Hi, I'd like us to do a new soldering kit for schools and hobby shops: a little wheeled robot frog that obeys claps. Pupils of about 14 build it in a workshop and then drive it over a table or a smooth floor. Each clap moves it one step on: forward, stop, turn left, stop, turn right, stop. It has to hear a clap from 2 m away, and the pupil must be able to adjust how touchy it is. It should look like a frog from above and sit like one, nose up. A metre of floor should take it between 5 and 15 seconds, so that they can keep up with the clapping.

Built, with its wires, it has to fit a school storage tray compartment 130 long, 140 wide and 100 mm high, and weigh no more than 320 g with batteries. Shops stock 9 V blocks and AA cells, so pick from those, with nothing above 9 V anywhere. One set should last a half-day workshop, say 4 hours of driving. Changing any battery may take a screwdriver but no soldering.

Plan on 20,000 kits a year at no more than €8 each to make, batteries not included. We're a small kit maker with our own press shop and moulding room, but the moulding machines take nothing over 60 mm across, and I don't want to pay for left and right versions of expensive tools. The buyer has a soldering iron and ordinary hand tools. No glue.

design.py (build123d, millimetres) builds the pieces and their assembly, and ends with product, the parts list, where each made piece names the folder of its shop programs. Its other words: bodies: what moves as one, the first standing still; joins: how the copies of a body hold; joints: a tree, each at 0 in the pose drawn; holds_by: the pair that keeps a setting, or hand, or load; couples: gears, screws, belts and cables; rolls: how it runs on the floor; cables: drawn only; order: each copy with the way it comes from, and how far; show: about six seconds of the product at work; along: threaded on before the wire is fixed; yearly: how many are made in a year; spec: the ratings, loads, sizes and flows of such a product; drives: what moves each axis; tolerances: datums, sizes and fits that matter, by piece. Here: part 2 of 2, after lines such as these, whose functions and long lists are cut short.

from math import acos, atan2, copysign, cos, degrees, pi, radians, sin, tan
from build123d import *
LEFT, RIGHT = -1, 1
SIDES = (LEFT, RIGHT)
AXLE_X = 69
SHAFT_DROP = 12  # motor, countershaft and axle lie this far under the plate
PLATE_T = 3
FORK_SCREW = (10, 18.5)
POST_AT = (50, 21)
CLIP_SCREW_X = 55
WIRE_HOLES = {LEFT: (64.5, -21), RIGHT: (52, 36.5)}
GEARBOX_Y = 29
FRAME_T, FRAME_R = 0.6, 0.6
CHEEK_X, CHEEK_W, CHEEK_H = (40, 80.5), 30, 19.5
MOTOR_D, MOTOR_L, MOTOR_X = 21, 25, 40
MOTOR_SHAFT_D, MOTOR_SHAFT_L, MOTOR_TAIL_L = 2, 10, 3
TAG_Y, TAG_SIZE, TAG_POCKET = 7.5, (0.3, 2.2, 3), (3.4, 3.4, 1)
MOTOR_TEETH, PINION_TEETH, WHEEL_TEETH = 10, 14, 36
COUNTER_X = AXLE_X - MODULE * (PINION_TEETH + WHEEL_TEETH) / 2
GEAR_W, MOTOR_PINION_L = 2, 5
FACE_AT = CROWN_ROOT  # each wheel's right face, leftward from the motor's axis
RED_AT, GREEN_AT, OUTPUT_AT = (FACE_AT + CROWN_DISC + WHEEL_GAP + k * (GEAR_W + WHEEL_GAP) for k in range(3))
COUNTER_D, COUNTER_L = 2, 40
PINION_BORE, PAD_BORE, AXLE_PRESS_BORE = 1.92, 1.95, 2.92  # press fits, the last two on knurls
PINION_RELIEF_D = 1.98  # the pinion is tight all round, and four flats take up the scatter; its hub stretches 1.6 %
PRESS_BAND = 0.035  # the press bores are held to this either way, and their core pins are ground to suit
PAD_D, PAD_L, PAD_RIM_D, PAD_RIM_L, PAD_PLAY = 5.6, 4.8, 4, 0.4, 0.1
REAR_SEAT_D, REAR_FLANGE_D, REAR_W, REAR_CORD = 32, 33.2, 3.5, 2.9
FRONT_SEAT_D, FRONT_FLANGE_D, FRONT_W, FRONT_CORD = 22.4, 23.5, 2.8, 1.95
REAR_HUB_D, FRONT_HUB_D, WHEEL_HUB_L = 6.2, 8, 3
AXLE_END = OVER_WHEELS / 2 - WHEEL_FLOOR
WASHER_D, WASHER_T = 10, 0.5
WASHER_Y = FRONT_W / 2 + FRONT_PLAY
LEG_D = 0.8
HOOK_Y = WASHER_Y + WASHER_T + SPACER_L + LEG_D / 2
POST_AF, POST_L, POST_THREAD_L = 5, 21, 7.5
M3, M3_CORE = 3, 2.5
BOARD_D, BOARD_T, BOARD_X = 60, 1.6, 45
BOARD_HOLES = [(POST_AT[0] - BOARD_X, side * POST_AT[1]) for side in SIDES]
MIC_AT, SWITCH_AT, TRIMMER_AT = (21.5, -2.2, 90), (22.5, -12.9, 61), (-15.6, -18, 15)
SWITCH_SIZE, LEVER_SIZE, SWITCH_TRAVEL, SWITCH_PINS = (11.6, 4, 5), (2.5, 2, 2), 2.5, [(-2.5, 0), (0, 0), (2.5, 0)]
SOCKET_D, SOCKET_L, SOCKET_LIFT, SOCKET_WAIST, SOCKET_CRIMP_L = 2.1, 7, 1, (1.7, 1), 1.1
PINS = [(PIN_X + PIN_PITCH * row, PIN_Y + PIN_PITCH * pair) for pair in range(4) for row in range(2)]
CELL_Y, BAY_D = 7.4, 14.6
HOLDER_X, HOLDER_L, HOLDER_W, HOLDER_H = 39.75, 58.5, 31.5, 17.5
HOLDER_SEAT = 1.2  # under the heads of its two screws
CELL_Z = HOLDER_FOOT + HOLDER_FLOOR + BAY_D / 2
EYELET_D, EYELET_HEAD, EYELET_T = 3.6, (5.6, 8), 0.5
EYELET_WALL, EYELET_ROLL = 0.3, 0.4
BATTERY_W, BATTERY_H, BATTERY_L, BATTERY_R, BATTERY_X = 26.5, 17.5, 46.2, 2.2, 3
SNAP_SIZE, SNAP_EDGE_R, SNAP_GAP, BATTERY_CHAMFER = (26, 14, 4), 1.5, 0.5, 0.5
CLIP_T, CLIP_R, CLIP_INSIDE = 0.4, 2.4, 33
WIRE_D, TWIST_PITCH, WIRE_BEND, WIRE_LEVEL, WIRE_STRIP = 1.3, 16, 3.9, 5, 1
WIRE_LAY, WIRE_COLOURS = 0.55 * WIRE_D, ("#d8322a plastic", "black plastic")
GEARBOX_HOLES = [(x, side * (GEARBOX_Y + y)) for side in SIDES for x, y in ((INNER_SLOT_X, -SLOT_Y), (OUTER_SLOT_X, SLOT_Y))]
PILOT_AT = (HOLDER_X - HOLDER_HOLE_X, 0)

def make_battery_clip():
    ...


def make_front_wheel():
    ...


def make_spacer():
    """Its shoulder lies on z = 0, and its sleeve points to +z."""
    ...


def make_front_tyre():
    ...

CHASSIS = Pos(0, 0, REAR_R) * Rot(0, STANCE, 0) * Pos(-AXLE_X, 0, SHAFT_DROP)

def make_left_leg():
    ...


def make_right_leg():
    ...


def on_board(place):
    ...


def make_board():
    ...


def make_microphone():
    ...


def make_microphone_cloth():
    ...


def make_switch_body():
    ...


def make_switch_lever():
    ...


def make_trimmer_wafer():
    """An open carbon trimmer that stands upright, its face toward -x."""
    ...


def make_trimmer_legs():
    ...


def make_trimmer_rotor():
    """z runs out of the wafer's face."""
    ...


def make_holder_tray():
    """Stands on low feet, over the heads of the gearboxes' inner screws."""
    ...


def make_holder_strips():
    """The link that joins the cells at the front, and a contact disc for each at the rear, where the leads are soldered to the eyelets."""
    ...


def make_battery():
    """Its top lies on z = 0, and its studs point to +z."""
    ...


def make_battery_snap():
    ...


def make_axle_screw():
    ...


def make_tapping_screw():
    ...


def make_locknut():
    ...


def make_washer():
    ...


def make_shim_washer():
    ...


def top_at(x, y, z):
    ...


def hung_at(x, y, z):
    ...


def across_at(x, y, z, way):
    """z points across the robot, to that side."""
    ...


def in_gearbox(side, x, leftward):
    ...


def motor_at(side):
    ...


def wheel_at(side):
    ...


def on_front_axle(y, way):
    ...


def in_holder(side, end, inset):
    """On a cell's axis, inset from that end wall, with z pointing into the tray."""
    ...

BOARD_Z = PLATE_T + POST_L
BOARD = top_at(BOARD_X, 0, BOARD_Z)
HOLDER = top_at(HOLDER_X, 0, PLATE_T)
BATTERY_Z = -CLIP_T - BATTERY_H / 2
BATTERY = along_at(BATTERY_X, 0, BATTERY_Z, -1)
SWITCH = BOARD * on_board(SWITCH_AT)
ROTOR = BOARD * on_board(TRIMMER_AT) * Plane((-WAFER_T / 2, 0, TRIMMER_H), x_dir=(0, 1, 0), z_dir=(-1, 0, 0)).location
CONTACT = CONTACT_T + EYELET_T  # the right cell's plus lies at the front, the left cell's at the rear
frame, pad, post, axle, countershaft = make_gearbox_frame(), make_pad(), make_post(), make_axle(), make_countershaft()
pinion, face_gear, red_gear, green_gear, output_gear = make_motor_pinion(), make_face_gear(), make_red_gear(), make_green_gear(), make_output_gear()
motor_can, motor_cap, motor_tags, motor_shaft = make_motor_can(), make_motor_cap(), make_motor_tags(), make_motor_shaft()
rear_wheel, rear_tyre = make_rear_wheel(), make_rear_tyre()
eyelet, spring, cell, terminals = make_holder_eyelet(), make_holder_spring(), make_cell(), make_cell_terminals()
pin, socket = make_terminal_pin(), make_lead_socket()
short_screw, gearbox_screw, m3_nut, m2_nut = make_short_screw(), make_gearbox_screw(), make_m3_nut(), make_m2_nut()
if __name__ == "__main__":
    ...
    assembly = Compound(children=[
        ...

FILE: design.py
        *[motor_at(side) * motor_can for side in SIDES],  # Motor can
        *[motor_at(side) * motor_cap for side in SIDES],  # Motor end cap
        *[motor_at(side) * motor_tags for side in SIDES],  # Motor tags
        *[motor_at(side) * motor_shaft for side in SIDES],  # Motor shaft
        *[motor_at(side) * Pos(0, 0, MOTOR_SHAFT_L - MOTOR_PINION_L) * pinion for side in SIDES],  # Motor pinion
        *[in_gearbox(side, COUNTER_X, FACE_AT) * face_gear for side in SIDES],  # Face gear
        *[in_gearbox(side, AXLE_X, RED_AT) * red_gear for side in SIDES],  # Red gear
        *[in_gearbox(side, COUNTER_X, GREEN_AT) * green_gear for side in SIDES],  # Green gear
        *[in_gearbox(side, AXLE_X, OUTPUT_AT) * output_gear for side in SIDES],  # Output gear
        *[in_gearbox(side, COUNTER_X, -COUNTER_L / 2) * countershaft for side in SIDES],  # Countershaft
        *[across_at(COUNTER_X, side * GEARBOX_Y + way * (CHEEK_W / 2 + PAD_PLAY), -SHAFT_DROP, way) * pad for side in SIDES for way in SIDES],  # Pad
        *[across_at(AXLE_X, side * AXLE_END, -SHAFT_DROP, -side) * axle for side in SIDES],  # Axle
        *[wheel_at(side) * rear_wheel for side in SIDES],  # Rear wheel
        *[wheel_at(side) * Pos(0, 0, REAR_W / 2) * rear_tyre for side in SIDES],  # Rear tyre
        *[top_at(x, y, PLATE_T) * gearbox_screw for x, y in GEARBOX_HOLES],  # Gearbox screw
        *[hung_at(x, y, -FRAME_T) * m2_nut for x, y in GEARBOX_HOLES],  # Gearbox nut
        CHASSIS * make_left_leg(),  # Left fork leg-1
        CHASSIS * make_right_leg(),  # Right fork leg-1
        *[top_at(FORK_SCREW[0], side * FORK_SCREW[1], PLATE_T) * short_screw for side in SIDES],  # Fork screw
        *[hung_at(FORK_SCREW[0], side * FORK_SCREW[1], -CLIP_T - LEG_D) * m3_nut for side in SIDES],  # Fork nut
        on_front_axle(-FRONT_W / 2, RIGHT) * make_front_wheel(),  # Front wheel-1
        on_front_axle(0, RIGHT) * make_front_tyre(),  # Front tyre-1
        on_front_axle(-WASHER_Y, LEFT) * make_shim_washer(),  # Shim washer-1
        on_front_axle(WASHER_Y + WHEEL_HUB_L, RIGHT) * make_washer(),  # Washer-1
        on_front_axle(-WASHER_Y - WASHER_T, RIGHT) * make_spacer(),  # Spacer-1
        on_front_axle(HOOK_Y + LEG_D / 2, RIGHT) * make_axle_screw(),  # Front axle screw-1
        on_front_axle(-HOOK_Y - LEG_D / 2, LEFT) * make_locknut(),  # Locknut-1
        hung_at(0, 0, 0) * make_battery_clip(),  # Battery clip-1
        top_at(CLIP_SCREW_X, 0, PLATE_T + HOLDER_SEAT) * gearbox_screw,  # Clip screw-1
        hung_at(CLIP_SCREW_X, 0, -CLIP_T) * m2_nut,  # Clip nut-1
        BATTERY * make_battery(),  # Battery-1
        BATTERY * make_battery_snap(),  # Battery snap-1
        HOLDER * make_holder_tray(),  # Cell holder-1
        HOLDER * make_holder_strips(),  # Holder contact strips-1
        *[in_holder(side, end, 0) * eyelet for side in SIDES for end in (-1, 1)],  # Holder eyelet
        *[in_holder(side, side, CONTACT) * spring for side in SIDES],  # Holder contact spring
        top_at(*PILOT_AT, PLATE_T + HOLDER_SEAT) * make_tapping_screw(),  # Holder screw-1
        *[in_holder(side, -side, CONTACT) * cell for side in SIDES],  # Cell
        *[in_holder(side, -side, CONTACT) * terminals for side in SIDES],  # Cell terminals
        *[top_at(POST_AT[0], side * POST_AT[1], PLATE_T) * post for side in SIDES],  # Post
        *[hung_at(POST_AT[0], side * POST_AT[1], 0) * short_screw for side in SIDES],  # Post screw
        BOARD * make_board(),  # Board-1
        *[BOARD * Pos(x, y, BOARD_T) * short_screw for x, y in BOARD_HOLES],  # Board screw
        BOARD * on_board(MIC_AT) * make_microphone(),  # Microphone-1
        BOARD * on_board(MIC_AT) * make_microphone_cloth(),  # Microphone cloth-1
        SWITCH * make_switch_body(),  # Switch-1
        SWITCH * make_switch_lever(),  # Switch lever-1
        BOARD * on_board(TRIMMER_AT) * make_trimmer_wafer(),  # Trimmer wafer-1
        BOARD * on_board(TRIMMER_AT) * make_trimmer_legs(),  # Trimmer-1
        ROTOR * make_trimmer_rotor(),  # Trimmer rotor-1
        *[BOARD * Pos(x, y, BOARD_T) * pin for x, y in PINS],  # Terminal pin
        *[BOARD * Pos(x, y, BOARD_T + SOCKET_LIFT) * socket for x, y in PINS],  # Lead socket
    ])


# ---------------------------------------------------------------- the product

def point(place, x=0, y=0, z=0):
    return list((place * Pos(x, y, z)).position)


def way(place, x=0, y=0, z=0):
    return list((place * Pos(x, y, z)).position - place.position)


UP, DOWN, FORE, AFT = way(CHASSIS, z=1), way(CHASSIS, z=-1), way(CHASSIS, x=-1), way(CHASSIS, x=1)
NAME = {LEFT: "left", RIGHT: "right"}


def copy(piece, side):
    return f"{piece}-{SIDES.index(side) + 1}"


def copies(piece, count=2):
    return [f"{piece}-{k + 1}" for k in range(count)]


def twisted_pair(starts, route, pair):
    """A red and a black lead: from their terminals, twisted along the route, and down into the sockets of one pair of pins."""
    pins, mouth = PINS[2 * pair:2 * pair + 2], BOARD_Z + BOARD_T + SOCKET_LIFT + SOCKET_L - WIRE_STRIP
    level = (BOARD_X + pins[1][0] + WIRE_BEND + WIRE_LEVEL, pins[1][1], mouth + WIRE_BEND)
    line = Spline(*route, level)
    turns = round(line.length / TWIST_PITCH)
    steps = 4 * turns
    frames, normal = [], Vector(starts[0][0]) - starts[1][0]
    for i in range(steps + 1):
        heading = line % (i / steps) if i < steps else Vector(-1, 0, 0)
        normal = (normal - heading * normal.dot(heading)).normalized()
        frames.append((line @ (i / steps), heading, normal))
    twist = 360 * turns + degrees(atan2(normal.Z, normal.Y))  # ends with the leads side by side
    leads_of_pair = []
    for k, (colour, start, (x, y)) in enumerate(zip(WIRE_COLOURS, starts, pins)):
        spots = [start]
        for i, (at, heading, normal) in enumerate(frames):
            offset = normal.rotate(Axis((0, 0, 0), heading), twist * i / steps + 180 * k) * WIRE_LAY
            spots.append((at + offset, heading + heading.cross(offset) * (radians(twist) / line.length if 0 < i < steps else 0)))
        spots += [((BOARD_X + x + WIRE_BEND, y + (1 - 2 * k) * WIRE_LAY, mouth + WIRE_BEND), (-1, 0, 0)), ((BOARD_X + x, y, mouth), (0, 0, -1))]
        leads_of_pair.append({"d": WIRE_D, "finish": colour, "through": [["chassis", point(CHASSIS, *at), way(CHASSIS, *Vector(heading).normalized())] for at, heading in spots]})
    return leads_of_pair


def motor_leads(side):
    """Both gearboxes are of one hand, so the red lead is on the right tag of both motors."""
    tag_x = MOTOR_X - MOTOR_L - TAG_SIZE[2]
    starts = [((tag_x, side * GEARBOX_Y + tag * TAG_Y, -SHAFT_DROP), (-0.7, -tag, -0.7)) for tag in (RIGHT, LEFT)]
    under = [(x, side * y, z) for x, y, z in ((9.3, GEARBOX_Y, -20), (11.8, 27.5, -23.9), (19, 26, -24.8), (27, 31, -25.6), (36, 37.5, -22.5))]
    if side == LEFT:  # it crosses between the can's nose, the floor and the motor's stop, which hold it away from the gears
        route = [(41.3, -41.2, -15), (41.2, -41.3, -9), (39.4, -38.6, -4), (38.5, -34, -2.2), (38.5, -GEARBOX_Y, -1.4), (38.6, -24, -2.2), (40.3, -19, -2.7), (45, -16.5, -2.8),
                 (50, -16.4, -3), (56, -17.6, -3.6), (61.5, -19.8, -3.1), (*WIRE_HOLES[LEFT], PLATE_T - 1.5), (71, -21, 8), (83, -21, 11.5), (92, -17.5, 18), (92, -11.5, 27), (84, -1, 33.5)]
        return twisted_pair(starts, under + route, 0)
    route = [(43, 39.8, -14.5), (46.5, 39.5, -8), (51.2, 37.9, -3), (52.1, 37.6, 2), (56, 36.8, 9), (70, 25.5, 12), (82, 17, 17), (86, 15, 25), (81.5, 16.3, 33.3)]
    return twisted_pair(starts, under + route, 3)


def battery_leads():
    starts = [((BATTERY_X - SNAP_SIZE[2] / 2, SNAP_SIZE[0] / 2 - 0.3, BATTERY_Z + z), (0, 1, 0)) for z in (WIRE_LAY, -WIRE_LAY)]
    route = [(2, 18, -8.5), (3, 23, -7.5), (6, 30, -5.2), (12, 36.3, -3.2), (21, 37.5, -3.2), (36, 37.3, -3.2), (45, 35.8, -4.6), (50.5, 35.4, -2.4), (51.9, 35.4, 2), (55.5, 32.5, 7.5),
             (70, 21, 7.5), (84, 12, 12), (90, 9.5, 22), (84.5, 12, 32.8)]
    return twisted_pair(starts, route, 2)


def cell_leads():
    starts = [((HOLDER_X + HOLDER_L / 2 + EYELET_ROLL, side * (CELL_Y - EYELET_D / 2), PLATE_T + CELL_Z), (1, -side * 0.4, 0)) for side in SIDES]
    return twisted_pair(starts, [(80, 0, 15.5), (84.5, 1.5, 20), (85.5, 4.5, 27), (80.5, 8, 34.2)], 1)


GEAR_TRAIN = [  # each gear as body and piece, where it turns, and the body and piece of the next gear toward the wheel
    ("green gear", "Green gear", COUNTER_X, "wheel", "Output gear"),
    ("red gear", "Red gear", AXLE_X, "green gear", "Green gear"),
    ("face gear", "Face gear", COUNTER_X, "red gear", "Red gear"),
]
RATIO = WHEEL_TEETH / MOTOR_TEETH * (WHEEL_TEETH / PINION_TEETH) ** 3
# The slow winding, 12240, stalls at 0.42 A, which the 0.7 A motor transistors bear
MOTOR_RPM, MOTOR_RATED, MOTOR_STALL, GEAR_EFFICIENCY = 3300, 0.0005, 0.00196, 0.9 ** 4  # under load, N m
MOTOR_PARTS = ("Motor can", "Motor end cap", "Motor tags", "Motor shaft")
MOTOR = "brushed DC motor RC140-12240, 3 V, 0.13 A, 4400 rpm free, 0.5 mN m, stall 1.96 mN m"
CELL_HOLDER = "battery holder 2 x AA, 58.5 x 31.5, with two leads, 3 V"
CELL = "AA cell LR6, 1.5 V, 2.5 Ah"
MICROPHONE = "10 mm electret microphone on long leads, -40 dB"
SLIDE_SWITCH = "slide switch SPDT, 11.6 x 4, 2.5 mm travel, 0.2 A"
TRIMMER = "open upright trimmer potentiometer 200k, 0.1 W"


def gearbox_steps(side):
    right, pads = [0, RIGHT, 0], copies("Pad", 4)[2 * SIDES.index(side):][:2]
    return [
        {"put": [copy("Gearbox frame", side)]},
        *[{"put": [copy(gear, side)], "from": DOWN, "travel": 22} for gear in ("Output gear", "Red gear")],
        {"put": [copy("Axle", side)], "from": right, "travel": 55},  # the left cheek is backed up while the axle is pressed into the output gear
        *[{"put": [copy(gear, side)], "path": [way(CHASSIS, x=-2), way(CHASSIS, z=-22)]} for gear in ("Green gear", "Face gear")],
        {"put": [copy("Countershaft", side)], "from": right, "travel": 40},
        *[{"put": [pad], "from": [0, end, 0], "travel": 8} for pad, end in zip(pads, SIDES)],
        {"group": f"{NAME[side]} motor", "steps": [{"put": [copy(part, side) for part in MOTOR_PARTS]}, {"put": [copy("Motor pinion", side)], "from": AFT, "travel": 8}]},
        {"put": [f"@{NAME[side]} motor"], "from": FORE, "travel": 38},
    ]


def made(folder, material, finish, **more):
    return {"folder": folder, "material": material, "finish": finish, **more}


def bought(name, material, finish, grams, **more):
    return {"bought": name, "material": material, "finish": finish, "grams": grams, **more}


M2_SCREW = bought("washer-head screw M2x10, cross recess", "steel", "nickel", 0.4, threads=[{"male": True, "d": 2, "pitch": 0.4, "from": [0, 0, 0], "to": [0, 0, -10]}])
M3_SCREW = {"bought": "ISO7045 M3x8", "finish": "nickel"}
POST_THREADS = [{"male": False, "d": M3, "pitch": 0.5, "from": [0, 0, z], "to": [0, 0, abs(z - POST_THREAD_L)]} for z in (0, POST_L)]
PRESS_BORES = {"Motor pinion": (PINION_RELIEF_D, MOTOR_PINION_L / 2), "Pad": (PAD_BORE, PAD_L / 2),  # diameter, and a height within it
               "Output gear": (AXLE_PRESS_BORE, GEAR_W), "Rear wheel": (AXLE_PRESS_BORE, REAR_W)}

product = {
    "name": "Turning Frog sound-controlled wheeled robot kit",
    "yearly": 20000,
    "pieces": {
        "Plate": made("plate", "plywood", "#33704f paint"),
        "Gearbox frame": made("gearbox_frame", "steel DC01", "zinc steel"),
        "Motor pinion": made("motor_pinion", "PA6", "white plastic"),
        "Face gear": made("face_gear", "acetal (POM)", "white plastic"),
        "Red gear": made("red_gear", "acetal (POM)", "red plastic"),
        "Green gear": made("green_gear", "acetal (POM)", "green plastic"),
        "Output gear": made("output_gear", "acetal (POM)", "white plastic"),
        "Countershaft": made("countershaft", "cold-heading steel C10C", "nickel"),
        "Axle": made("axle", "steel C45", "nickel"),
        "Pad": made("pad", "PA6", "#eeebe2 plastic"),
        "Rear wheel": made("rear_wheel", "acetal (POM)", "#efecea plastic"),
        "Front wheel": made("front_wheel", "acetal (POM)", "#e4dfd0 plastic"),
        "Spacer": made("spacer", "PA6", "#eeebe2 plastic"),
        "Left fork leg": made("left_leg", "stainless spring steel 301", "stainless steel", flexible=True),
        "Right fork leg": made("right_leg", "stainless spring steel 301", "stainless steel", flexible=True),
        "Battery clip": made("battery_clip", "stainless spring steel 301", "stainless steel", flexible=True),
        "Post": made("post", "brass C360", "brass", threads=POST_THREADS),
        "Board": made("board", "FR4", "black plastic"),
        "Motor can": bought(MOTOR, "steel", "zinc steel", 16.8),
        "Motor end cap": bought(MOTOR, "PA6", "#e3dcc6 plastic", 1.2),
        "Motor tags": bought(MOTOR, "brass", "tin", 0.04),
        "Motor shaft": bought(MOTOR, "steel", "steel", 0.93),
        "Rear tyre": bought("O-ring 30 x 3 as tyre, stretched on 32", "rubber NBR", "black rubber", 0.9),
        "Front tyre": bought("O-ring 21 x 2 as tyre, stretched on 22.4", "rubber NBR", "black rubber", 0.3),
        "Cell holder": bought(CELL_HOLDER, "PP", "black plastic", 4.5),
        "Holder contact strips": bought(CELL_HOLDER, "brass", "nickel", 0.3),
        "Holder eyelet": bought(CELL_HOLDER, "brass", "nickel", 0.2),
        "Holder contact spring": bought(CELL_HOLDER, "spring steel", "nickel", 0.2, flexible=True),
        "Cell": bought(CELL, "steel", "black paint", 22),
        "Cell terminals": bought(CELL, "steel", "nickel", 1),
        "Battery": bought("PP3 alkaline block battery, 9 V, 0.55 Ah", "steel", "black paint", 46),
        "Battery snap": bought("9 V battery snap with two leads", "PVC", "#242622 plastic", 2.4),
        "Microphone": bought(MICROPHONE, "aluminium", "aluminium", 0.8),
        "Microphone cloth": bought(MICROPHONE, "fabric", "dark grey fabric", 0.01),
        "Switch": bought(SLIDE_SWITCH, "steel", "blackened steel", 0.6),
        "Switch lever": bought(SLIDE_SWITCH, "acetal (POM)", "black plastic", 0.05),
        "Trimmer": bought(TRIMMER, "brass", "tin", 0.2),
        "Trimmer wafer": bought(TRIMMER, "phenolic laminate", "#5a3d28 plastic", 0.1),
        "Trimmer rotor": bought(TRIMMER, "brass", "nickel", 0.2),
        "Terminal pin": bought("PCB terminal pin 1.3 mm, 3 A", "brass", "tin", 0.13),
        "Lead socket": bought("crimp socket for a 1.3 mm pin, 3 A", "brass", "tin", 0.12),
        "Washer": bought("washer 3.2 x 10 x 0.5, yellow zinc", "steel", "brass", 0.28),
        "Shim washer": bought("shim washer DIN 988 5 x 10 x 0.5, yellow zinc", "steel", "brass", 0.23),
        "Gearbox screw": M2_SCREW, "Clip screw": M2_SCREW,
        "Gearbox nut": {"bought": "ISO4032 M2"}, "Clip nut": {"bought": "ISO4032 M2"},
        "Fork screw": M3_SCREW, "Post screw": M3_SCREW, "Board screw": M3_SCREW,
        "Fork nut": {"bought": "ISO4032 M3"},
        "Front axle screw": {"bought": "ISO7045 M3x16", "finish": "nickel"},
        "Locknut": {"bought": "ISO10511 M3"},
        "Holder screw": {"bought": "TAPPING 2x4"},
    },
    "bodies": {
        "chassis": ["Plate-1"],
        **{f"{NAME[side]} wheel": [copy(piece, side) for piece in ("Axle", "Output gear", "Rear wheel", "Rear tyre")] for side in SIDES},
        **{f"{NAME[side]} {body}": [copy(piece, side)] for side in SIDES for body, piece, *_ in GEAR_TRAIN},
        **{f"{NAME[side]} rotor": [copy("Motor shaft", side), copy("Motor pinion", side)] for side in SIDES},
        "front wheel": ["Front wheel-1", "Front tyre-1"],
        "switch lever": ["Switch lever-1"],
        "trimmer rotor": ["Trimmer rotor-1"],
    },
    "joins": [
        *[[copy(first, side), copy(second, side), "press"] for side in SIDES for first, second in (
            ("Motor pinion", "Motor shaft"), ("Output gear", "Axle"), ("Rear wheel", "Axle"),
            ("Rear tyre", "Rear wheel"),  # stretched into its groove
            ("Gearbox frame", "Motor can"),  # the cradle's sprung walls grip it, between the stop and the clip's catch
        )],
        *[[part, "Cell holder-1", "snap"] for part in copies("Cell") + copies("Cell terminals")],  # each cell snaps in as a whole
        *[[pad, f"Countershaft-{k // 2 + 1}", "press"] for k, pad in enumerate(copies("Pad", 4))],
        ["Front tyre-1", "Front wheel-1", "press"],  # stretched into its groove
        ["Battery clip-1", "Battery-1", "clamp"],
        ["Battery snap-1", "Battery-1", "press"],  # two press studs, which pull off by hand
        *[[part, "Board-1", "solder"] for part in ["Microphone-1", "Switch-1", "Trimmer-1", *copies("Terminal pin", len(PINS))]],
        *[[socket, pin, "press"] for socket, pin in zip(copies("Lead socket", len(PINS)), copies("Terminal pin", len(PINS)))],  # spring barrels, which unplug
    ],
    "joints": [
        *[{"name": f"{NAME[side]} {body}", "type": "hinge", "on": "chassis", "moves": f"{NAME[side]} {body}", "at": point(in_gearbox(side, x, 0)), "axis": [0, -1, 0]}
          for side in SIDES for body, _, x, *_ in [("wheel", "Axle", AXLE_X), *GEAR_TRAIN]],
        *[{"name": f"{NAME[side]} rotor", "type": "hinge", "on": "chassis", "moves": f"{NAME[side]} rotor", "at": point(motor_at(side)), "axis": AFT} for side in SIDES],
        {"name": "front wheel", "type": "hinge", "on": "chassis", "moves": "front wheel", "at": point(on_front_axle(0, RIGHT)), "axis": [0, -1, 0]},
        {"name": "switch", "type": "slide", "on": "chassis", "moves": "switch lever", "at": point(SWITCH, z=SWITCH_SIZE[2]), "axis": way(SWITCH, x=-1),
         "range": [0, SWITCH_TRAVEL], "holds_by": ["Switch lever-1", "Switch-1"]},  # 0 is on
        {"name": "sensitivity", "type": "hinge", "on": "chassis", "moves": "trimmer rotor", "at": point(ROTOR), "axis": way(ROTOR, z=1),
         "range": [-110, 110], "holds_by": ["Trimmer rotor-1", "Trimmer wafer-1"]},
    ],
    "couples": [
        *[{"follows": f"{NAME[side]} {body}", "drive": f"{NAME[side]} {drive}", "ratio": -WHEEL_TEETH / PINION_TEETH, "between": [copy(piece, side), copy(mate, side)]}
          for side in SIDES for body, piece, _, drive, mate in GEAR_TRAIN],
        *[{"follows": f"{NAME[side]} rotor", "drive": f"{NAME[side]} face gear", "ratio": WHEEL_TEETH / MOTOR_TEETH,
           "between": [copy("Motor pinion", side), copy("Face gear", side)]} for side in SIDES],
    ],
    "drives": [{"joint": f"{NAME[side]} wheel", "by": [copy("Motor can", side), copy("Motor shaft", side)], "rated": round(MOTOR_RATED * RATIO * GEAR_EFFICIENCY, 3),
                "peak": round(MOTOR_STALL * RATIO * GEAR_EFFICIENCY, 2), "speed": round(6 * MOTOR_RPM / RATIO)} for side in SIDES],
    "rolls": {"along": [-1, 0, 0], "wheels": [["left wheel", "Rear tyre-1"], ["right wheel", "Rear tyre-2"], ["front wheel", "Front tyre-1"]]},
    # Rails: 9 V from the block, through the slide switch and a diode against reversal, for microphone, amplifier and counter, 25 mA at most.
    #        3 V from the two AA cells, through a 0.75 A resetting fuse, for the motors, each 0.13 A under load and 0.42 A stalled. Both share one ground on the board.
    # Left motor: Q2, pin pair J1. Right motor: Q4, pin pair J3. AA cells: J2. 9 V: BT1. Each has one twisted pair.
    # The microphone stands on the board. Switching off takes the base current from Q2 and Q4, which stops both motors.
    "cables": [*motor_leads(LEFT), *motor_leads(RIGHT), *battery_leads(), *cell_leads()],
    "order": [
        {"put": ["Plate-1"]},
        {"put": copies("Post"), "from": UP, "travel": 5},
        {"put": copies("Post screw"), "from": DOWN, "travel": 10},
        {"put": ["Battery clip-1"], "from": DOWN, "travel": 10},
        {"put": ["Left fork leg-1", "Right fork leg-1"], "from": DOWN, "travel": 10},
        {"put": copies("Fork screw"), "from": UP, "travel": 10},
        {"put": copies("Fork nut"), "from": DOWN, "travel": 25},
        # the left motor's leads are laid across its frame before the motor goes in
        *[step for side in SIDES for step in ({"group": f"{NAME[side]} gearbox", "steps": gearbox_steps(side)}, {"put": [f"@{NAME[side]} gearbox"], "from": DOWN, "travel": 25})],
        {"put": copies("Gearbox nut", 4), "from": AFT, "travel": 35},  # slid along the feet in an open spanner, which holds them while the screws are driven
        {"put": copies("Gearbox screw", 4), "from": UP, "travel": 12},
        {"put": ["Cell holder-1", "Holder contact strips-1", *copies("Holder eyelet", 4), *copies("Holder contact spring")], "from": UP, "travel": 25},
        {"put": ["Holder screw-1", "Clip screw-1"], "from": UP, "travel": 25},
        {"put": ["Clip nut-1"], "from": DOWN, "travel": 25},
        {"group": "front wheel", "steps": [
            {"put": ["Front wheel-1"]},
            {"put": ["Front tyre-1"], "from": [0, -1, 0], "travel": 5},
            {"put": ["Shim washer-1"], "from": [0, -1, 0], "travel": 5},
            {"put": ["Spacer-1"], "from": [0, -1, 0], "travel": 10}]},
        {"put": ["@front wheel"], "from": FORE, "travel": 30},
        {"put": ["Washer-1"], "from": FORE, "travel": 20},
        {"put": ["Front axle screw-1"], "from": [0, 1, 0], "travel": 18},
        {"put": ["Locknut-1"], "from": [0, -1, 0], "travel": 6},
        # the axle's inner end is backed up while its wheel is pressed on
        *[step for side in SIDES for step in ({"put": [copy("Rear wheel", side)], "from": [0, side, 0], "travel": 8}, {"put": [copy("Rear tyre", side)], "from": [0, side, 0], "travel": 5})],
        # the board covers the cells: to change them, its two screws come out and it swings back on its leads
        *[{"put": [copy("Cell", side), copy("Cell terminals", side)], "from": UP, "travel": 22} for side in SIDES],
        {"group": "board", "steps": [
            {"put": ["Board-1"]},
            {"put": ["Trimmer-1", "Trimmer wafer-1", "Trimmer rotor-1"], "from": UP, "travel": 15},
            {"put": ["Microphone-1", "Microphone cloth-1"], "from": UP, "travel": 15},
            {"put": ["Switch-1", "Switch lever-1"], "from": UP, "travel": 15},
            {"put": copies("Terminal pin", len(PINS)), "from": UP, "travel": 15}]},
        {"put": ["@board"], "from": UP, "travel": 10},
        {"put": copies("Board screw"), "from": UP, "travel": 20},
        {"put": copies("Lead socket", len(PINS)), "from": UP, "travel": 10},  # each is crimped on its lead, and all but the AA cells' pair are passed up through the plate with it
        {"put": ["Battery-1"], "from": FORE, "travel": 50},
        {"put": ["Battery snap-1"], "from": FORE, "travel": 6},
    ],
    "show": [
        {"move": {"switch": SWITCH_TRAVEL}, "seconds": 0.4},
        {"move": {"sensitivity": 110}, "seconds": 0.8},
        {"move": {"switch": 0}, "seconds": 0.4},
        {"move": {"roll": 170}, "seconds": 1.7, "steady": True},
        {"move": {"roll": 170}, "seconds": 0.8},
        {"move": {"roll": 340}, "seconds": 1.7, "steady": True},
    ],
    "tolerances": {piece: {"features": [{"at": [0, 0, z], "d": d, "size": [-PRESS_BAND, PRESS_BAND]}]} for piece, (d, z) in PRESS_BORES.items()},
    "spec": {"size": [100, 125, 90], "grams": 280, "volts": 9},
}
